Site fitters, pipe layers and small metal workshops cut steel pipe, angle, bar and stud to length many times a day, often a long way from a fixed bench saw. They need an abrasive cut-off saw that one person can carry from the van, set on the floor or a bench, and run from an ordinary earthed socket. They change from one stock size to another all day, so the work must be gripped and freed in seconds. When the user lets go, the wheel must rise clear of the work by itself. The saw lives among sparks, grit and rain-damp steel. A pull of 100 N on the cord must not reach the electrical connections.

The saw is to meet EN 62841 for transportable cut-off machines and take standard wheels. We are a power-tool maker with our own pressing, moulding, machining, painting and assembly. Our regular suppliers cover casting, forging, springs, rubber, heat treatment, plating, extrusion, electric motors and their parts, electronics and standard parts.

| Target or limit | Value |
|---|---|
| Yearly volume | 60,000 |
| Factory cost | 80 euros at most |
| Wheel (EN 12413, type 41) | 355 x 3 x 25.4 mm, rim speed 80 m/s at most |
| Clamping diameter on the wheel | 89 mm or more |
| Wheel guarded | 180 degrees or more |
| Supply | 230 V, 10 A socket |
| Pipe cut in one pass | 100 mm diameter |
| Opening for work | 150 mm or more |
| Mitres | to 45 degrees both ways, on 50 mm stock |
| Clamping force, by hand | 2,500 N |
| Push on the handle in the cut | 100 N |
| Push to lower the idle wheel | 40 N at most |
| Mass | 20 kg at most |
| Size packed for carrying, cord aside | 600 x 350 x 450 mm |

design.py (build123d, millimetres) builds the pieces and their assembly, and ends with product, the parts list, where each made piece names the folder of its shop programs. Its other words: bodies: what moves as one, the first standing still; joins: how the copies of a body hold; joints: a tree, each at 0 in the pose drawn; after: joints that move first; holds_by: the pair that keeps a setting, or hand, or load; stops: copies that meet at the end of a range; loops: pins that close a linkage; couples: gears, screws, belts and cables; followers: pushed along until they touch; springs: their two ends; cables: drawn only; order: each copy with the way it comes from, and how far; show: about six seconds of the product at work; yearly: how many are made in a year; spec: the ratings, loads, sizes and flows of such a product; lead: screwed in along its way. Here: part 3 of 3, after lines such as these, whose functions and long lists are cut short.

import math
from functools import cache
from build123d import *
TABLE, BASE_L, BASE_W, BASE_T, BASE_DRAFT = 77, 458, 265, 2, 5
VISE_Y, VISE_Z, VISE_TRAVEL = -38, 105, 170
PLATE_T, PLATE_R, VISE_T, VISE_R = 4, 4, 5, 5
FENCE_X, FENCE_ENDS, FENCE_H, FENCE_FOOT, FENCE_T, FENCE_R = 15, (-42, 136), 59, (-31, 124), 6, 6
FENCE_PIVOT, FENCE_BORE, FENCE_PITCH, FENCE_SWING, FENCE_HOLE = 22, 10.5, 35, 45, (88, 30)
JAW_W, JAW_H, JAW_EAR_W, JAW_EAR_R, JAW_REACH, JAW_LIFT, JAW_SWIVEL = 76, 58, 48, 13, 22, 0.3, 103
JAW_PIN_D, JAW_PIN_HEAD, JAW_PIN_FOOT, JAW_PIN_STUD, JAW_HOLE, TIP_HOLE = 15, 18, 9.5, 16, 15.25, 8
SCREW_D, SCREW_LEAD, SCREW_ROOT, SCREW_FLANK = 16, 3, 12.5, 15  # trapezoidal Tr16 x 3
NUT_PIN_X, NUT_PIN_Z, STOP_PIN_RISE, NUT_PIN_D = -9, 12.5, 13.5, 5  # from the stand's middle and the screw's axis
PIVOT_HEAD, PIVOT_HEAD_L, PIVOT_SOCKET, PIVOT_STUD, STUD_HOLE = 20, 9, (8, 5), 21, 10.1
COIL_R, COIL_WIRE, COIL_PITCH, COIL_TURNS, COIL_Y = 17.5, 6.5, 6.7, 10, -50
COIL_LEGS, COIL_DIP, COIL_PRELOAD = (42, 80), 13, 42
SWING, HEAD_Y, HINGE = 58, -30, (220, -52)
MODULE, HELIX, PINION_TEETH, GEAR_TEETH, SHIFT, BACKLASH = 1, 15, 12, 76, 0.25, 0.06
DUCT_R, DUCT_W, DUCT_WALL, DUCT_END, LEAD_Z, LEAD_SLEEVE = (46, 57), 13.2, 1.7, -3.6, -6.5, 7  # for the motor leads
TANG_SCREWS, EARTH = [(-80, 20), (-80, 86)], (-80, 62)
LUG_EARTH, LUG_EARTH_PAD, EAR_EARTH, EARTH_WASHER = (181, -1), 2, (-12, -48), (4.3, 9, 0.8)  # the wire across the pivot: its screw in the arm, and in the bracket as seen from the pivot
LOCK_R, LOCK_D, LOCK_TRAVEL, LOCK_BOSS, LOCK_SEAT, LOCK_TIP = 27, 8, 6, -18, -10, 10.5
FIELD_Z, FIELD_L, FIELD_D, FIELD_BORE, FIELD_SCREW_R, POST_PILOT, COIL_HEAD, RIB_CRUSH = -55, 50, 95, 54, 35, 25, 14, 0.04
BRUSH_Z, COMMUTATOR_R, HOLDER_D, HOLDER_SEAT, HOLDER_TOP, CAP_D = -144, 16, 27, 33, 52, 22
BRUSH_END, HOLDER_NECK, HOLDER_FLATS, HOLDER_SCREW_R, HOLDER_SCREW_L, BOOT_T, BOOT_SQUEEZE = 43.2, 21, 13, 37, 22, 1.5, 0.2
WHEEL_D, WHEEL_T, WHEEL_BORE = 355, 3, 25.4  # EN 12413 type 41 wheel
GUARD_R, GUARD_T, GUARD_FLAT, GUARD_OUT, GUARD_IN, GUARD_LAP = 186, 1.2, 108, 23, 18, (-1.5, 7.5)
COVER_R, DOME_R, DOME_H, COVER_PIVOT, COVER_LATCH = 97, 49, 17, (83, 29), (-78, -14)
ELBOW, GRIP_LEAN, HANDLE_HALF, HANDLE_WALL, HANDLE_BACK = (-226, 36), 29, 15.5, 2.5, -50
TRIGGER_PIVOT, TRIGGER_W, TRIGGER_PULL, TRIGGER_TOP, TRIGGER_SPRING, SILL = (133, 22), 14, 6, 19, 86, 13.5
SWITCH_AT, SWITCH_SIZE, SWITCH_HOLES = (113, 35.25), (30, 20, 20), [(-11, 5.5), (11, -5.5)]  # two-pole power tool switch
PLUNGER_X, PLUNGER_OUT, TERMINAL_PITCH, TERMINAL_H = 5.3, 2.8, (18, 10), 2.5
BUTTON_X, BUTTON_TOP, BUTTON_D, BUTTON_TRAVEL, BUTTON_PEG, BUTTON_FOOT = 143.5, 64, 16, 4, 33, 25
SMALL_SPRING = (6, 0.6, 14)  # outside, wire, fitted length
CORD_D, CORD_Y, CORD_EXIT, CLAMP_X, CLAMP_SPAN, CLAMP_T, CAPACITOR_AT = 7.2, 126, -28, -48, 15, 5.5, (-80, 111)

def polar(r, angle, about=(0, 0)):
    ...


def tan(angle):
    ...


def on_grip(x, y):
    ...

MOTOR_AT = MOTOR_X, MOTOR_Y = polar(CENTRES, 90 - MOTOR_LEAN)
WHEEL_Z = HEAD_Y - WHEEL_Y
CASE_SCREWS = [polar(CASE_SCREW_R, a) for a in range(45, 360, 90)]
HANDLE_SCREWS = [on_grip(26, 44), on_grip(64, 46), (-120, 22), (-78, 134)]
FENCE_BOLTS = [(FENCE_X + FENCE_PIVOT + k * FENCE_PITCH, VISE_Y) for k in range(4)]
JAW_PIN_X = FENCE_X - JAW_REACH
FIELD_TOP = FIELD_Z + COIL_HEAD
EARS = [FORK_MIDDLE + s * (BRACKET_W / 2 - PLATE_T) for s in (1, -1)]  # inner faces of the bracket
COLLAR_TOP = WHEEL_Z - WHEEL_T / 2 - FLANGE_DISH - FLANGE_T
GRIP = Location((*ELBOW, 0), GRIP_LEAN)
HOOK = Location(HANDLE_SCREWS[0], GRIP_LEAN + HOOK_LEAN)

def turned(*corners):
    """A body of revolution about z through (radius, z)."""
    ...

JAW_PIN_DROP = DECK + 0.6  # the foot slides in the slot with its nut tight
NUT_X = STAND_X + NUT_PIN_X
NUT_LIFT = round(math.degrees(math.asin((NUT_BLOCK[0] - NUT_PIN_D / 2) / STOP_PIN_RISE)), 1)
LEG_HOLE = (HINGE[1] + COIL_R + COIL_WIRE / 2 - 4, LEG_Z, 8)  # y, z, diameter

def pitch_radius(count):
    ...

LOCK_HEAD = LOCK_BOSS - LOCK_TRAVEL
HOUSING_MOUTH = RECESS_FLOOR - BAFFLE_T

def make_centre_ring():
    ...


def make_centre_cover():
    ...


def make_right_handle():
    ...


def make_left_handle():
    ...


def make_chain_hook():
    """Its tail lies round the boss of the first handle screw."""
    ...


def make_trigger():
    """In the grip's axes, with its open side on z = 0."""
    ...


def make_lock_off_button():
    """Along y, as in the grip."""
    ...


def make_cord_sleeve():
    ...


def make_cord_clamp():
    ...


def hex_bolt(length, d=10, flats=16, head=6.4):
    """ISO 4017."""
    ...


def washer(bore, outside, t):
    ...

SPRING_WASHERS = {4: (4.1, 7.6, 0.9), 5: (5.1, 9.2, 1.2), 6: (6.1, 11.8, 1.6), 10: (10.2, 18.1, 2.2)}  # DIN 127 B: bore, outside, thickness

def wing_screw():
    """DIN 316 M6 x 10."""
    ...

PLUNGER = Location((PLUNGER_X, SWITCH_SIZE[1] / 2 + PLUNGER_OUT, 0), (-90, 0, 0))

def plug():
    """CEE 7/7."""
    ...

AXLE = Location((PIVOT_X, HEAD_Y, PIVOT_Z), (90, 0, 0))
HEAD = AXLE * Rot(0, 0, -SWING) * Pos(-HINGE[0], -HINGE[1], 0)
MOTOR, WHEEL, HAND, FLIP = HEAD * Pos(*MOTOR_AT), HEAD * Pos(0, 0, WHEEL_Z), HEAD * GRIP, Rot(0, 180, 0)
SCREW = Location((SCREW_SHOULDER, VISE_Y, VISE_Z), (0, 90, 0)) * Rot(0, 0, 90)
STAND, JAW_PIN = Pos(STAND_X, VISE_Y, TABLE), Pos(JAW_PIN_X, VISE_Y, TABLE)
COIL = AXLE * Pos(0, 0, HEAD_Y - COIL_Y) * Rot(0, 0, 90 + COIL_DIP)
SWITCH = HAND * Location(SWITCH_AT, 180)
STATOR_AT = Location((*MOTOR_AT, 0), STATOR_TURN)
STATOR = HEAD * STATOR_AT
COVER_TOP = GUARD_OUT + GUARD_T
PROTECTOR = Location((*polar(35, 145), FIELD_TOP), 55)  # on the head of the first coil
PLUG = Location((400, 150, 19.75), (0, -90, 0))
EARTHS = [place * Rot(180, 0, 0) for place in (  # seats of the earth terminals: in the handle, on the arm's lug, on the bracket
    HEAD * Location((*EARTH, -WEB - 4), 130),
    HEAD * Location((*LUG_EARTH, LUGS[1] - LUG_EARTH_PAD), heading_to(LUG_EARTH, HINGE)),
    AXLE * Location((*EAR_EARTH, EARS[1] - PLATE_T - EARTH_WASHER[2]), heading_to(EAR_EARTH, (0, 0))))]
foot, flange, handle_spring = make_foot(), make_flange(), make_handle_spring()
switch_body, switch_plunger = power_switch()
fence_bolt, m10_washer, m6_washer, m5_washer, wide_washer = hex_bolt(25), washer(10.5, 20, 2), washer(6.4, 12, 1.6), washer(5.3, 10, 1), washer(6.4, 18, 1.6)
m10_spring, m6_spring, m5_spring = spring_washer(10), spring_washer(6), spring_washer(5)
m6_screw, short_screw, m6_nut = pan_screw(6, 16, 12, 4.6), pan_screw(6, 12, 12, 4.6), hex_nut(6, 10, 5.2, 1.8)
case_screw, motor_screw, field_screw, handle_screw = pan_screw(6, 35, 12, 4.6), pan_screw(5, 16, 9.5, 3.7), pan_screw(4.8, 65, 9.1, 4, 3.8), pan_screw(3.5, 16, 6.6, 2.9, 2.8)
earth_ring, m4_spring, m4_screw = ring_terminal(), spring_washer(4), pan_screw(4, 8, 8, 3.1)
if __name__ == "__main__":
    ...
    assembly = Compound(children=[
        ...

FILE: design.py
        *[WHEEL * Pos(x, y, GUARD_T - GUARD_IN) * m6_spring for x, y in CASE_SCREWS],  # Case spring washer

        *[WHEEL * Pos(x, y, GUARD_T - GUARD_IN + 1.6) * case_screw for x, y in CASE_SCREWS],  # Case screw
        WHEEL * Pos(0, 0, -WHEEL_T / 2) * washer(WHEEL_BORE, WHEEL_D, WHEEL_T),  # Wheel-1
        *[WHEEL * side * Pos(0, 0, WHEEL_T / 2) * flange for side in (FLIP, Rot(0, 0, 0))],  # Flange
        WHEEL * make_centre_ring(),  # Centre ring-1
        WHEEL * Pos(0, 0, WHEEL_Z - COLLAR_TOP) * washer(10.5, 28, 4),  # Wheel washer-1
        WHEEL * Pos(0, 0, WHEEL_Z - COLLAR_TOP + 4) * m10_spring,  # Wheel spring washer-1

        WHEEL * Pos(0, 0, WHEEL_Z - COLLAR_TOP + 6.2) * hex_bolt(20),  # Wheel bolt-1
        WHEEL * Pos(0, 0, GUARD_OUT) * make_centre_cover(),  # Centre cover-1
        WHEEL * Pos(*COVER_PIVOT, COVER_TOP) * washer(6.4, 12, 0.5),  # Wave washer-1
        WHEEL * Pos(*COVER_PIVOT, COVER_TOP + 0.5) * short_screw,  # Cover screw-1

        WHEEL * Pos(*COVER_PIVOT, GUARD_OUT - GUARD_T) * FLIP * m6_nut,  # Cover nut-1
        WHEEL * Pos(*COVER_LATCH, GUARD_OUT - GUARD_T) * FLIP * turned((3, -0.9), (4.35, -0.9), (4.35, 0), (5.5, 0), (5.5, 4), (3, 4)),  # Clinch nut-1
        WHEEL * Pos(*COVER_LATCH, COVER_TOP) * wide_washer,  # Wing washer-1
        WHEEL * Location((*COVER_LATCH, COVER_TOP + 1.6), SWING + 10) * wing_screw(),  # Wing screw-1
        HEAD * make_right_handle(),  # Right handle-1
        HEAD * make_left_handle(),  # Left handle-1
        *[HEAD * Pos(x, y, -5) * FLIP * handle_screw for x, y in HANDLE_SCREWS + TANG_SCREWS],  # Handle screw
        HEAD * HOOK * make_chain_hook(),  # Chain hook-1
        HAND * Pos(0, 0, -TRIGGER_W / 2) * make_trigger(),  # Trigger-1
        HAND * Pos(BUTTON_X, 0) * make_lock_off_button(),  # Lock-off button-1
        *[HAND * Location((x, y, 0), (-90, 0, 0)) * handle_spring for x, y in ((TRIGGER_SPRING, TRIGGER_TOP - 2), (BUTTON_X, BUTTON_FOOT - SMALL_SPRING[2]))],  # Handle spring
        SWITCH * switch_body,  # Switch-1
        SWITCH * switch_plunger,  # Switch plunger-1
        HEAD * Pos(*CAPACITOR_AT) * Box(18, 8.4, 14),  # Capacitor-1
        HEAD * Pos(CORD_EXIT, CORD_Y) * make_cord_sleeve(),  # Cord sleeve-1
        HEAD * Pos(CLAMP_X, CORD_Y) * make_cord_clamp(),  # Cord clamp-1
        *[HEAD * Pos(CLAMP_X, CORD_Y + s * CLAMP_SPAN / 2, CLAMP_T) * handle_screw for s in (-1, 1)],  # Clamp screw
        *[place * earth_ring for place in EARTHS],  # Earth terminal
        *[place * Pos(0, 0, 0.75) * m4_spring for place in EARTHS],  # Earth spring washer
        *[place * Pos(0, 0, 1.65) * m4_screw for place in EARTHS],  # Earth screw
        AXLE * Pos(*EAR_EARTH, EARS[1] - PLATE_T) * FLIP * washer(*EARTH_WASHER),  # Earth washer-1
        HEAD * Location((HANDLE_BACK - 6, MOTOR_Y, LEAD_Z), (0, 90, 0)) * washer(LEAD_SLEEVE - 1, LEAD_SLEEVE, 13),  # Lead sleeve-1
        PLUG * plug(),  # Plug-1
    ])


def at(place, *point):
    return list((place * Pos(*point)).position)


def way(place, *step):
    return list((Rot(*place.orientation) * Pos(*step)).position)


def copies(name, count):
    return [f"{name}-{k + 1}" for k in range(count)]


def made(name, material, finish, **more):
    return {name: {"folder": name.lower().replace(" ", "_").replace("-", "_"), "material": material, "finish": finish, **more}}


def bought(name, what, finish=None, **more):
    return {name: {"bought": what, **({"finish": finish} if finish else {}), **more}}


def sprung(name, d):
    return bought(f"{name} spring washer", "spring lock washer M{}, DIN 127 B, {} x {} x {}".format(d, *SPRING_WASHERS[d]), DARK, material="spring steel")


def thread(male, d, pitch, start, end):
    return {"male": male, "d": d, "pitch": pitch, "from": list(start), "to": list(end)}


def put(names, side, travel):
    return {"put": [names] if isinstance(names, str) else names, "from": list(side), "travel": travel}


def to_motor(y):
    """A lead's way through the sleeve and the baffle's duct."""
    return [*[(HANDLE_BACK + x, MOTOR_Y + y, LEAD_Z, AFT) for x in (-6, 7)], *[(MOTOR_X - 50.5, MOTOR_Y + y, z, INWARD) for z in (LEAD_Z - 5, HOUSING_MOUTH - 2)]]


def from_switch(end, side, z):
    """A lead's way from a terminal, over the trigger's nose and past the button: end 1 is the supply's, -1 the motor's; side 1 is the live pole, -1 the neutral one."""
    terminal = on_grip(SWITCH_AT[0] + end * TERMINAL_PITCH[0] / 2, SWITCH_AT[1] + SWITCH_SIZE[1] / 2 + TERMINAL_H)
    return [(*terminal, side * TERMINAL_PITCH[1] / 2, way(GRIP, 1, 0.4, 0)), (*on_grip(136, 50), side * z, way(GRIP, 1, -0.1, 0)), (*on_grip(158, 36), side * z, way(GRIP, 0.5, -0.9, 0))]


def lead(d, finish, *through):
    """A cable of the head through (x, y, z, heading)."""
    return {"d": d, "finish": finish, "through": [["head", at(HEAD, *p[:3]), way(HEAD, *p[3])] for p in through]}


TEAL, TEAL_PLASTIC, SILVER, BLACK, DARK = "#4a93ad paint", "#4a93ad plastic", "#bcc3c9 paint", "black paint", "blackened steel"
TOP, UNDER, NEAR, FAR, FRONT, BACK = (0, 0, 1), (0, 0, -1), (0, -1, 0), (0, 1, 0), (-1, 0, 0), (1, 0, 0)
AFT, FORE, INWARD = (1, 0, 0), (-1, 0, 0), (0, 0, -1)  # in the head
PROTECTOR_ENDS = [(*at(Pos(*MOTOR_AT) * PROTECTOR, x, 0, 2), way(PROTECTOR, 1, 0, 0)) for x in (-10, 10)]
POWER_SWITCH = "two-pole momentary power tool switch 16(16) A 250 V, motor rated, dust-tight, with screw terminals"
CORD_END = (CLAMP_X - 8, CORD_Y, 0, FORE)
SECOND_COIL = [(MOTOR_X - 28, MOTOR_Y - 37, FIELD_TOP + 5, (0.8, -0.6, 0)), (MOTOR_X + 18, MOTOR_Y - 33, FIELD_TOP, INWARD)]

product = {
    "name": "Abrasive cut-off saw, 355 mm",
    "yearly": 60000,
    "pieces": {
        **made("Base", "steel DC01", SILVER),
        **made("Foot", "rubber NR", "black rubber"),
        **made("Rib", "mild steel S235", SILVER),
        **made("Bracket", "mild steel S235", SILVER),
        **made("Fence", "steel S420MC", BLACK),
        **made("Jaw", "mild steel S235", BLACK),
        **made("Jaw pin", "bolt steel 23MnB4", "zinc steel", threads=[thread(True, 8, 1.25, (0, 0, -JAW_PIN_DROP - JAW_PIN_STUD), (0, 0, -JAW_PIN_DROP - 1.3))]),
        **made("Vise screw", "free-cutting steel 11SMnPb30", "zinc steel"),
        **made("Vise handle", "steel DC01", "zinc steel"),
        **made("Nut stand", "aluminium A380", "aluminium"),
        **made("Flip nut", "alloy steel 42CrMo4", DARK),
        **made("Deflector", "steel DC01", BLACK),
        **made("Pivot shaft", "bolt steel 23MnB4", DARK, threads=[thread(True, 10, 1.5, (0, 0, -PIVOT_STUD), (0, 0, -2.5))]),
        **made("Spring sleeve", "acetal (POM)", "black plastic"),
        **made("Return spring", "spring steel", DARK),
        **made("Arm", "aluminium A380", "aluminium"),
        **made("Stop plate", "mild steel S235", BLACK),
        **made("Gear cover", "aluminium A380", "aluminium"),
        **made("Spindle", "steel C45", "steel"),
        **made("Gear", "case-hardening steel 16MnCr5", "steel"),
        **made("Lock pin", "bolt steel 23MnB4", "zinc steel"),
        **made("Lock spring", "spring steel", "steel"),
        **made("Motor shaft", "alloy steel 42CrMo4", "steel"),
        **made("Fan", "PA6-GF30", "black plastic"),
        **made("Baffle", "PA6-GF30 V0", "black plastic"),
        **made("Motor housing", "PA6-GF30 V0", TEAL_PLASTIC),
        **made("Bearing boot", "rubber NBR", "black rubber"),
        **made("Inner guard", "steel DC01", TEAL),
        **made("Outer guard", "steel DC01", TEAL),
        **made("Centre cover", "steel DC01", TEAL),
        **made("Flange", "steel C45", DARK),
        **made("Centre ring", "sintered steel", DARK),
        **made("Right handle", "PC-ABS V0", TEAL_PLASTIC),
        **made("Left handle", "PC-ABS V0", TEAL_PLASTIC),
        **made("Chain hook", "spring steel", "zinc steel"),
        **made("Trigger", "PA6-GF30", "black plastic"),
        **made("Lock-off button", "PA6-GF30", "black plastic"),
        **made("Handle spring", "spring steel", "steel"),
        **made("Cord sleeve", "rubber CR", "black rubber"),
        **made("Cord clamp", "PA6-GF30", "black plastic"),
        **bought("Weld nut", "hexagon weld nut DIN 929 M10", SILVER, material="mild steel", grams=10, threads=[thread(False, 10, 1.5, (0, 0, 0), (0, 0, 8))]),
        **bought("Fence washer", "ISO7089 M10", DARK), **sprung("Fence", 10), **bought("Fence bolt", "ISO4017 M10x25", DARK),
        **bought("Slide washer", "hardened clamping washer DIN 6340 M8, 23 x 4", DARK, material="steel", grams=11), **bought("Slide nut", "ISO7040 M8"),
        **bought("Thrust washer", "ISO7089 M8", DARK), **bought("Screw clip", "DIN6799 6"),
        **bought("Handle pin", "slotted spring pin ISO 8752 5 x 20", DARK, material="spring steel", grams=1.9),
        **bought("Nut pin", "slotted spring pin ISO 8752 5 x 30", DARK, material="spring steel", grams=2.8),
        **bought("Nut wave washer", "DIN137 M5"), **bought("Stand screw", "ISO7045 M8x25", DARK), **bought("Stand nut", "ISO7040 M8"),
        **bought("Chain", "link chain 2 x 21, 13 wide links, zinc-plated", "zinc steel", material="mild steel", grams=19),  # it hangs limp, and a link goes on the hook to hold the head down
        **bought("Chain washer", "large washer ISO7093 M6, 18 x 1.6", "zinc steel", material="steel", grams=2.8), **bought("Chain screw", "ISO7045 M6x16"), **bought("Chain nut", "ISO7040 M6"),
        **bought("Wrench", "socket wrench 16 mm with handle", "zinc steel", material="steel", grams=145),
        **bought("Deflector nut", "hexagon weld nut DIN 929 M6", SILVER, material="mild steel", grams=2.5, threads=[thread(False, 6, 1, (0, 0, 0), (0, 0, 5))]),
        **sprung("Deflector", 6), **bought("Deflector screw", "ISO7045 M6x12", DARK),
        **bought("Stop washer", "ISO7089 M6", DARK), **sprung("Stop", 6), **bought("Stop screw", "ISO7045 M6x16", DARK),
        **bought("Pivot washer", "large washer ISO7093 M10, 30 x 2.5", DARK, material="steel", grams=12),
        **bought("Pivot nut", "ISO7040 M10", DARK), **bought("Rest screw", "ISO4017 M8x40", DARK), **bought("Rest nut", "ISO4032 M8", DARK),
        **bought("Friction washer", "plastic washer M16, 17 x 30 x 1.5, thin, nylon", "black plastic", material="PA6", grams=0.8),
        **bought("Disc spring", "disc spring DIN 2093 C, 31.5 x 16.3 x 0.8, 687 N", DARK, material="spring steel 51CrV4", grams=3.6),
        **bought("Bore circlip", "bore circlip DIN 472 40 x 1.75, groove 42.5 x 1.85", DARK, material="spring steel", grams=5, flexible=True),
        **bought("Key", "parallel key DIN6885 A 5 x 5 x 16, steel C45", "steel", material="steel C45", grams=3),
        **bought("Circlip", "shaft circlip DIN 471 17 x 1", DARK, material="spring steel", grams=0.8, flexible=True),
        **bought("Small bearing inner", "BEARING 6000-2RZ"), **bought("Small bearing outer", "BEARING 6000-2RZ"),  # non-contact seals, for the rotor's speed
        **bought("Nose bearing inner", "BEARING 6203-2RS"), **bought("Nose bearing outer", "BEARING 6203-2RS"),
        **bought("Front bearing inner", "BEARING 6202-2RZ"), **bought("Front bearing outer", "BEARING 6202-2RZ"),
        **bought("Lock clip", "DIN6799 6"), **bought("Lock seal", "ORING 6x1"),
        **bought("Armature", "universal motor 230 V, 2000 W, 24000 rpm: armature with commutator, wound and balanced on the shaft", "copper", material="silicon steel and copper", grams=1050),
        **bought("Field", "universal motor 230 V, 2000 W, 24000 rpm: wound field 95 x 50", "grey steel", material="silicon steel and copper", grams=1750),
        **bought("Overload protector", "thermal overload protector 130 C, 12 A 250 V, capsule 20 x 7 x 4", "white plastic", material="steel and polyester", grams=2),
        **bought("Field screw", "TAPPING 4.8x65"), **bought("Holder screw", "TAPPING 3.5x22", DARK),
        **bought("Motor washer", "ISO7089 M5", DARK), **sprung("Motor", 5), **bought("Motor screw", "ISO7045 M5x16", DARK),
        **bought("Brush holder", "brush holder 7 x 17 for a cap M22 x 1", "black plastic", material="bakelite and brass", grams=22, threads=[thread(False, CAP_D, 1, (0, 0, BRUSH_END - 0.6), (0, 0, HOLDER_TOP))]),
        **bought("Carbon brush", "carbon brush 7 x 17 x 17 with spring and cap", "black", material="carbon graphite", grams=5),
        **bought("Brush cap", "brush holder cap M22 x 1", "#3a3638 plastic", material="bakelite", grams=6, threads=[thread(True, CAP_D, 1, (0, 0, BRUSH_END), (0, 0, HOLDER_TOP))]),
        **sprung("Case", 6), **bought("Case screw", "ISO7045 M6x35"),
        **bought("Wheel", "abrasive cut-off wheel 355 x 3 x 25.4, A36, 80 m/s", "#44454c stone", material="resin-bonded alumina", grams=650),
        **bought("Wheel washer", "hardened clamping washer DIN 6340 M10, 28 x 4", DARK, material="steel", grams=16), **sprung("Wheel", 10), **bought("Wheel bolt", "ISO4017 M10x20", DARK),
        **bought("Wave washer", "DIN137 M6"), **bought("Cover screw", "ISO7045 M6x12", DARK), **bought("Cover nut", "ISO7040 M6"), **bought("Clinch nut", "CLINCH M6"),
        **bought("Wing washer", "large washer ISO7093 M6, 18 x 1.6", DARK, material="steel", grams=2.8),
        **bought("Wing screw", "wing screw M6 x 10, DIN 316", DARK, material="steel", grams=13, threads=[thread(True, 6, 1, (0, 0, -10), (0, 0, 0))]),
        **bought("Handle screw", "TAPPING 3.5x16", DARK), **bought("Clamp screw", "TAPPING 3.5x16"),
        **bought("Switch", POWER_SWITCH, "black plastic", material="pbt", grams=20), **bought("Switch plunger", POWER_SWITCH, "red plastic", material="pbt", grams=0.2),
        **bought("Capacitor", "suppression capacitor X2 0.22 uF 275 V", "yellow plastic", material="pp", grams=3),
        **bought("Earth terminal", "earth ring terminal M4", "tin", material="copper, tinned", grams=0.6), **sprung("Earth", 4), **bought("Earth screw", "ISO7045 M4x8"),
        **bought("Earth washer", "plain washer ISO7089 M4, 9 x 0.8", "zinc steel", material="steel", grams=0.3),  # lifts the terminal's barrel off the bracket
        **bought("Lead sleeve", "insulating sleeving 6 x 0.5", "black rubber", material="silicone", grams=0.2),
        **bought("Plug", "earthed mains plug 10 A 250 V on a rubber cord 3 x 1 mm2", "black plastic", material="pvc", grams=196),
    },
    "bodies": {
        "frame": ["Base-1"],
        "fence": ["Fence-1"],
        "slider": ["Jaw pin-1", "Slide washer-1", "Slide nut-1"],
        "jaw": ["Jaw-1"],
        "screw": ["Vise screw-1", "Thrust washer-1", "Screw clip-1", "Vise handle-1", "Handle pin-1"],
        "nut": ["Flip nut-1"],
        "head": ["Arm-1", "Rest screw-1", "Rest nut-1", "Disc spring-1", "Bore circlip-1", "Stop plate-1", "Gear cover-1", "Nose bearing outer-1", "Front bearing outer-1", "Baffle-1", "Field-1", "Motor housing-1", "Inner guard-1", "Outer guard-1",
                 "Wave washer-1", "Cover screw-1", "Cover nut-1", "Clinch nut-1", "Wing washer-1", "Wing screw-1", "Right handle-1", "Left handle-1", "Switch-1", "Capacitor-1",
                 "Cord sleeve-1", "Cord clamp-1", *copies("Earth terminal", 2), *copies("Earth spring washer", 2), *copies("Earth screw", 2), "Lock spring-1", "Overload protector-1", "Bearing boot-1", "Chain hook-1", "Lead sleeve-1",
                 *copies("Handle screw", 6), *[c for n in ("Motor washer", "Motor spring washer", "Motor screw", "Case spring washer", "Case screw") for c in copies(n, 4)],
                 *[c for n in ("Stop washer", "Stop spring washer", "Stop screw", "Small bearing outer", "Field screw", "Brush holder", "Holder screw", "Carbon brush", "Brush cap", "Clamp screw", "Handle spring") for c in copies(n, 2)]],
        "spindle": ["Spindle-1", "Gear-1", "Key-1", "Circlip-1", "Small bearing inner-1", "Nose bearing inner-1", "Wheel-1", *copies("Flange", 2), "Centre ring-1", "Wheel washer-1", "Wheel spring washer-1", "Wheel bolt-1"],
        "rotor": ["Motor shaft-1", "Armature-1", "Fan-1", "Front bearing inner-1", "Small bearing inner-2"],
        "lock": ["Lock pin-1", "Lock clip-1", "Lock seal-1"],
        "cover": ["Centre cover-1"],
        "trigger": ["Trigger-1"],
        "button": ["Lock-off button-1"],
        "plunger": ["Switch plunger-1"],
    },
    "joins": [
        ["Bracket-1", "Base-1", "weld"], ["Rib-1", "Base-1", "weld"],  # MAG seams
        ["Deflector nut-1", "Bracket-1", "weld"], *[[c, "Rib-1", "weld"] for c in copies("Weld nut", 4)],  # projection welds
        ["Inner guard-1", "Outer guard-1", "weld"],  # spot welds in the lap
        *[[c, "Base-1", "snap"] for c in copies("Foot", 2)],
        ["Wrench-1", "Base-1", "rests"],
        ["Handle pin-1", "Vise screw-1", "press"], ["Handle pin-1", "Vise handle-1", "press"],
        *[[c, "Nut stand-1", "press"] for c in copies("Nut pin", 2)],
        *[[c, "Spindle-1", "press"] for c in ("Small bearing inner-1", "Nose bearing inner-1")],
        *[[c, "Motor shaft-1", "press"] for c in ("Armature-1", "Fan-1", "Front bearing inner-1", "Small bearing inner-2")],
        ["Bearing boot-1", "Motor housing-1", "press"], ["Small bearing outer-2", "Bearing boot-1", "press"], ["Field-1", "Motor housing-1", "press"],
        ["Overload protector-1", "Field-1", "glue"],  # laced to the coil and varnished with it
        ["Clinch nut-1", "Outer guard-1", "press"],
    ],

    "joints": [
        {"name": "chop", "type": "hinge", "on": "frame", "moves": "head", "at": at(AXLE, 0, 0, 0), "axis": NEAR, "range": [0, SWING]},
        {"name": "motor", "type": "hinge", "on": "head", "moves": "rotor", "at": at(MOTOR, 0, 0, 0), "axis": FAR},
        {"name": "wheel", "type": "hinge", "on": "head", "moves": "spindle", "at": at(HEAD, 0, 0, 0), "axis": NEAR},
        {"name": "spindle lock", "type": "slide", "on": "head", "moves": "lock", "at": at(HEAD, 0, -LOCK_R, 0), "axis": NEAR, "range": [0, LOCK_TRAVEL]},  # it goes in once a hole of the gear is in line
        {"name": "centre cover", "type": "hinge", "on": "head", "moves": "cover", "at": at(WHEEL, *COVER_PIVOT, GUARD_OUT), "axis": FAR, "range": [0, 180], "holds_by": ["Wing washer-1", "Centre cover-1"]},  # the wing screw is slackened first
        {"name": "lock-off", "type": "slide", "on": "head", "moves": "button", "at": at(HAND, BUTTON_X, BUTTON_TOP, 0), "axis": way(HAND, 0, -1, 0), "range": [0, BUTTON_TRAVEL]},
        {"name": "trigger", "type": "hinge", "on": "head", "moves": "trigger", "at": at(HAND, *TRIGGER_PIVOT, 0), "axis": FAR, "range": [0, TRIGGER_PULL], "after": {"lock-off": BUTTON_TRAVEL}},
        {"name": "switch", "type": "slide", "on": "head", "moves": "plunger", "at": at(SWITCH * PLUNGER, 0, 0, 0), "axis": way(SWITCH, 0, -1, 0), "range": [0, 2.2]},
        {"name": "vise", "type": "screw", "on": "frame", "moves": "screw", "at": at(SCREW, 0, 0, 0), "axis": FRONT, "pitch": SCREW_LEAD, "range": [0, 360 * VISE_TRAVEL / SCREW_LEAD]},
        {"name": "jaw slide", "type": "slide", "on": "frame", "moves": "slider", "at": at(JAW_PIN, 0, 0, 0), "axis": FRONT, "range": [0, VISE_TRAVEL]},
        {"name": "jaw swivel", "type": "hinge", "on": "slider", "moves": "jaw", "at": at(JAW_PIN, 0, 0, 0), "axis": TOP, "range": [-JAW_SWIVEL, JAW_SWIVEL], "after": {"vise": 360 * 20}},
        {"name": "quick release", "type": "hinge", "on": "frame", "moves": "nut", "at": [NUT_X, VISE_Y, VISE_Z + NUT_PIN_Z], "axis": NEAR, "range": [0, NUT_LIFT], "holds_by": ["Nut wave washer-1", "Flip nut-1"]},  # while it is up, the screw slides without turning
        {"name": "mitre", "type": "hinge", "on": "frame", "moves": "fence", "at": [*FENCE_BOLTS[0], TABLE], "axis": TOP, "range": [-FENCE_SWING, FENCE_SWING], "after": {"vise": 360 * 30}, "holds_by": ["Fence washer-2", "Fence-1"]},  # both bolts are slackened first, and move to the spare holes for wide stock
    ],
    "stops": [
        {"joint": "chop", "at": 0, "between": ["Rest screw-1", "Bracket-1"]}, {"joint": "chop", "at": SWING, "between": ["Stop plate-1", "Base-1"]},
        {"joint": "spindle lock", "at": 0, "between": ["Lock clip-1", "Arm-1"]}, {"joint": "spindle lock", "at": LOCK_TRAVEL, "between": ["Lock pin-1", "Arm-1"]},
        *[{"joint": "lock-off", "at": end, "between": ["Lock-off button-1", "Left handle-1"]} for end in (0, BUTTON_TRAVEL)],
        *[{"joint": "trigger", "at": end, "between": ["Trigger-1", "Left handle-1"]} for end in (0, TRIGGER_PULL)],
        *[{"joint": "quick release", "at": end, "between": ["Flip nut-1", "Nut pin-2"]} for end in (0, NUT_LIFT)],
        *[{"joint": "mitre", "at": end, "between": ["Fence-1", "Fence bolt-2"]} for end in (-FENCE_SWING, FENCE_SWING)],
    ],
    "loops": [{"between": ["screw", "slider"], "at": [JAW_PIN_X, VISE_Y, VISE_Z], "axis": BACK}],
    "couples": [{"follows": "wheel", "drive": "motor", "ratio": PINION_TEETH / GEAR_TEETH, "between": ["Gear-1", "Motor shaft-1"]}],
    "followers": [{"joint": "switch", "between": ["Switch plunger-1", "Trigger-1"], "toward": -1}],

    "springs": [
        {"copy": "Return spring-1", "from": ["frame", at(COIL, -COIL_R, COIL_LEGS[0], 0)], "to": ["head", at(HEAD, HINGE[0] - COIL_LEGS[1], HINGE[1] + COIL_R, LEG_HOLE[1])]},
        {"copy": "Lock spring-1", "from": ["lock", at(HEAD, 0, -LOCK_R, LOCK_HEAD)], "to": ["head", at(HEAD, 0, -LOCK_R, LOCK_SEAT)]},
        {"copy": "Handle spring-1", "from": ["trigger", at(HAND, TRIGGER_SPRING, TRIGGER_TOP - 2, 0)], "to": ["head", at(HAND, TRIGGER_SPRING, TRIGGER_TOP - 2 + SMALL_SPRING[2], 0)]},
        {"copy": "Handle spring-2", "from": ["head", at(HAND, BUTTON_X, BUTTON_FOOT - SMALL_SPRING[2], 0)], "to": ["button", at(HAND, BUTTON_X, BUTTON_FOOT, 0)]},
    ],
    "cables": [
        {"d": CORD_D, "finish": "black rubber", "through": [["frame", at(PLUG, 0, 0, 62), FRONT], ["frame", [285, 70, 90], TOP], ["frame", [275, 45, 250], TOP],
                                                              *[["head", at(HEAD, x, CORD_Y, 0), way(HEAD, *FORE)] for x in (CORD_EXIT + 52, CORD_EXIT, CORD_END[0])]]},
        *[lead(2.4, f"{colour} plastic", *from_switch(1, s, 7), (-92, 128, 7 * s, (0.6, -0.8, 0)), (*CORD_END[:3], AFT)) for colour, s in (("brown", 1), ("blue", -1))],  # both cores to the switch
        lead(2.4, "black plastic", *from_switch(-1, 1, 4), (-98, 124, -4, (0, -1, 0)), (-92, 70, -9, (0, -1, 0)), *to_motor(1.4), PROTECTOR_ENDS[0]),  # switch to the protector
        lead(2, "black plastic", PROTECTOR_ENDS[1], (MOTOR_X - 17, MOTOR_Y + 32, FIELD_TOP, INWARD)),  # protector to the first coil
        lead(2.4, "black plastic", *from_switch(-1, -1, 4), (-98, 124, -8, (0, -1, 0)), (-95, 66, -9, (0, -1, 0)), *to_motor(-1.4), *SECOND_COIL),  # switch to the second coil
        lead(2.4, "green plastic", CORD_END, (-66, 112, -9, (0, -1, 0)), (-90, 98, -9, (0, -1, 0)), (*polar(17, 130, EARTH), -7.6, (0.6, -0.8, 0))),  # earth
        {"d": 2.4, "finish": "green plastic", "through": [["head", at(EARTHS[1], 17, 0, 1.65), way(EARTHS[1], 1, 0, 0)], ["frame", at(AXLE, 0, 0, EARS[1] - PLATE_T - 16), UNDER],
                                                          ["frame", at(EARTHS[2], 17, 0, 1.65), way(EARTHS[2], -1, 0, 0)]]},  # earth across the pivot
        *[lead(1.6, "black plastic", *from_switch(-1, s, 10), (-101, 122, 6 * s, (0, -1, 0)), (CAPACITOR_AT[0] - 9, CAPACITOR_AT[1], 2 * s, AFT)) for s in (1, -1)],  # capacitor across the motor
        *[lead(2, "black plastic", (*at(STATOR_AT, s * 30, 20, FIELD_Z - FIELD_L - COIL_HEAD), INWARD), (*at(STATOR_AT, s * 24, HOLDER_FLATS / 2, BRUSH_Z), way(STATOR_AT, 0, -1, 0))) for s in (-1, 1)],  # coils to the brushes
    ],
    "order": [
        {"put": ["Base-1"]},
        {"group": "rib", "steps": [{"put": ["Rib-1"]}, put(copies("Weld nut", 4), UNDER, 30)]}, put("@rib", UNDER, 80),
        {"group": "bracket", "steps": [{"put": ["Bracket-1"]}, put("Deflector nut-1", FAR, 20)]}, put("@bracket", TOP, 30), put(copies("Foot", 2), UNDER, 20),
        put("Chain-1", TOP, 100), put("Chain washer-1", TOP, 20), put("Chain screw-1", TOP, 30), put("Chain nut-1", UNDER, 80),
        put("Nut stand-1", TOP, 30), put(copies("Stand screw", 2), TOP, 70), put(copies("Stand nut", 2), UNDER, 80),
        put("Jaw-1", TOP, 30), put("Jaw pin-1", TOP, 90), put("Slide washer-1", UNDER, 80), put("Slide nut-1", UNDER, 80),
        {"group": "vise screw", "steps": [{"put": ["Vise screw-1"]}, put("Vise handle-1", FRONT, 30), put("Handle pin-1", TOP, 30), put("Thrust washer-1", BACK, 25)]},
        {"put": ["@vise screw"], "path": [[-25, 0, 0], [0, 0, 60]]}, put("Screw clip-1", NEAR, 50),
        put("Flip nut-1", TOP, 50), put(copies("Nut wave washer", 2), TOP, 50), put(copies("Nut pin", 2), NEAR, 50),
        put("Fence-1", TOP, 70), *[put(copies(f"Fence {name}", 2), TOP, 60) for name in ("washer", "spring washer", "bolt")],
        {"group": "head", "steps": [
            {"group": "lock", "steps": [{"put": ["Lock pin-1"]}, put("Lock seal-1", NEAR, 25)]},
            {"put": ["Arm-1"]}, put("Lock spring-1", FAR, 60), put("@lock", FAR, 60), put("Lock clip-1", way(HEAD, *FORE), 12),
            {"group": "spindle", "steps": [{"put": ["Gear cover-1"]}, put(["Nose bearing inner-1", "Nose bearing outer-1"], FAR, 30), put("Bore circlip-1", FAR, 15), put("Spindle-1", NEAR, 60),
                                           put("Key-1", way(HEAD, *AFT), 8), put("Gear-1", FAR, 50), put("Circlip-1", FAR, 20), put(["Small bearing inner-1", "Small bearing outer-1"], FAR, 20)]},
            put("@spindle", NEAR, 50),  # the case is packed with grease and its joint takes liquid gasket
            {"group": "guard", "steps": [{"put": ["Outer guard-1"]}, put("Inner guard-1", FAR, 30), put("Clinch nut-1", FAR, 10)]},
            put("@guard", NEAR, 50), *[put(copies(f"Case {name}", 4), NEAR, 70) for name in ("spring washer", "screw")],
            {"group": "rotor", "steps": [{"put": ["Motor shaft-1"]}, put("Fan-1", FAR, 160), put("Armature-1", FAR, 140),  # the winder presses the core to the shoulder, winds it, skims the commutator and balances the rotor on its journals
                                         put(["Front bearing inner-1", "Front bearing outer-1"], NEAR, 50), put(["Small bearing inner-2", "Small bearing outer-2"], FAR, 20)]},
            {**put("@rotor", FAR, 70), "lead": 2 * math.pi * pitch_radius(PINION_TEETH) / tan(HELIX), "at": at(MOTOR, 0, 0, 0)}, put("Baffle-1", FAR, 140),
            {"group": "stator", "steps": [{"put": ["Motor housing-1"]}, put("Bearing boot-1", NEAR, 140), put("Field-1", NEAR, 100), put("Overload protector-1", NEAR, 30), put(copies("Field screw", 2), NEAR, 100),
                                          put("Brush holder-1", way(STATOR, *FORE), 45), put("Brush holder-2", way(STATOR, *AFT), 45), put(copies("Holder screw", 2), FAR, 25)]},
            put("@stator", FAR, 140), *[put(copies(f"Motor {name}", 4), FAR, 140) for name in ("washer", "spring washer", "screw")],
            *[put(f"{name}-{k}", way(STATOR, *side), 45) for name in ("Carbon brush", "Brush cap") for k, side in ((1, FORE), (2, AFT))],
            *[put(f"Earth {name}-1", FAR, 20) for name in ("terminal", "spring washer", "screw")], put("Lead sleeve-1", way(HEAD, *FORE), 15),
            {"group": "grip", "steps": [{"put": ["Left handle-1"]}, put(["Switch-1", "Switch plunger-1"], NEAR, 25), put("Trigger-1", NEAR, 25), put("Lock-off button-1", NEAR, 25),
                                        put(copies("Handle spring", 2), NEAR, 25), put(["Capacitor-1", "Cord sleeve-1", "Cord clamp-1"], NEAR, 25), put(copies("Clamp screw", 2), NEAR, 25)]},
            put("@grip", FAR, 40), put("Chain hook-1", NEAR, 25), {"put": ["Right handle-1"], "path": [[0, -12, 0], way(HEAD, -200, 100, 0)]}, put(copies("Handle screw", 6), FAR, 30),
            put("Stop plate-1", FAR, 20), *[put(copies(f"Stop {name}", 2), FAR, 20) for name in ("washer", "spring washer", "screw")],
            put("Flange-1", NEAR, 60), put("Centre ring-1", NEAR, 60), {"put": ["Wheel-1"], "path": [[0, -9.5, 0], way(HEAD, 30, -350, 0)]},
            put("Flange-2", NEAR, 50), put("Wheel washer-1", NEAR, 40), put("Wheel spring washer-1", NEAR, 40), put("Wheel bolt-1", NEAR, 50),
            put("Centre cover-1", NEAR, 30), put(["Wave washer-1", "Wing washer-1"], NEAR, 20), put(["Cover screw-1", "Wing screw-1"], NEAR, 30), put("Cover nut-1", FAR, 10),
            put(["Return spring-1", "Spring sleeve-1"], way(HEAD, *AFT), 70), put("Disc spring-1", FAR, 10)]},
        put("@head", TOP, 120),  # it goes in tipped back, with the spring slack, and is drawn forward to take the rest screw
        put("Friction washer-1", BACK, 50), put("Pivot shaft-1", FAR, 150), put("Pivot washer-1", NEAR, 20), put("Pivot nut-1", NEAR, 20),
        put("Earth washer-1", FAR, 20), *[put([f"Earth {name}-2", f"Earth {name}-3"], FAR, 20) for name in ("terminal", "spring washer", "screw")],
        {"put": ["Rest nut-1"], "path": [[-2, 0, 0], [0, -25, 0], [70, 0, 0]]}, put("Rest screw-1", BACK, 50),
        put("Deflector-1", NEAR, 30), put("Deflector spring washer-1", NEAR, 60), put("Deflector screw-1", NEAR, 60), put("Wrench-1", TOP, 50), put("Plug-1", TOP, 30),
    ],
    "show": [
        {"move": {"vise": 360 * 8}, "seconds": 1.2},
        {"move": {"lock-off": BUTTON_TRAVEL}, "seconds": 0.3},
        {"move": {"trigger": TRIGGER_PULL}, "seconds": 0.3},
        {"move": {"motor": 4560, "chop": SWING}, "seconds": 2.2, "steady": True},
        {"move": {"motor": 9120, "chop": 0}, "seconds": 1.6, "steady": True},
        {"move": {"trigger": 0}, "seconds": 0.2},
        {"move": {"lock-off": 0}, "seconds": 0.2},
    ],
    "spec": {"volts": 230, "watts": 2000, "grams": 16700,
             "work": [{"drive": "vise", "by": "hand", "out": "jaw slide", "travel": VISE_TRAVEL, "newtons": 3000}],
             "loads": [{"joint": "chop", "newtons": 100}, {"joint": "wheel", "newton_metres": 4.5}, {"joint": "vise", "newton_metres": 8},
                       {"on": "Fence-1", "newtons": 3000, "way": BACK, "at": [FENCE_X, VISE_Y, VISE_Z]}]},
}
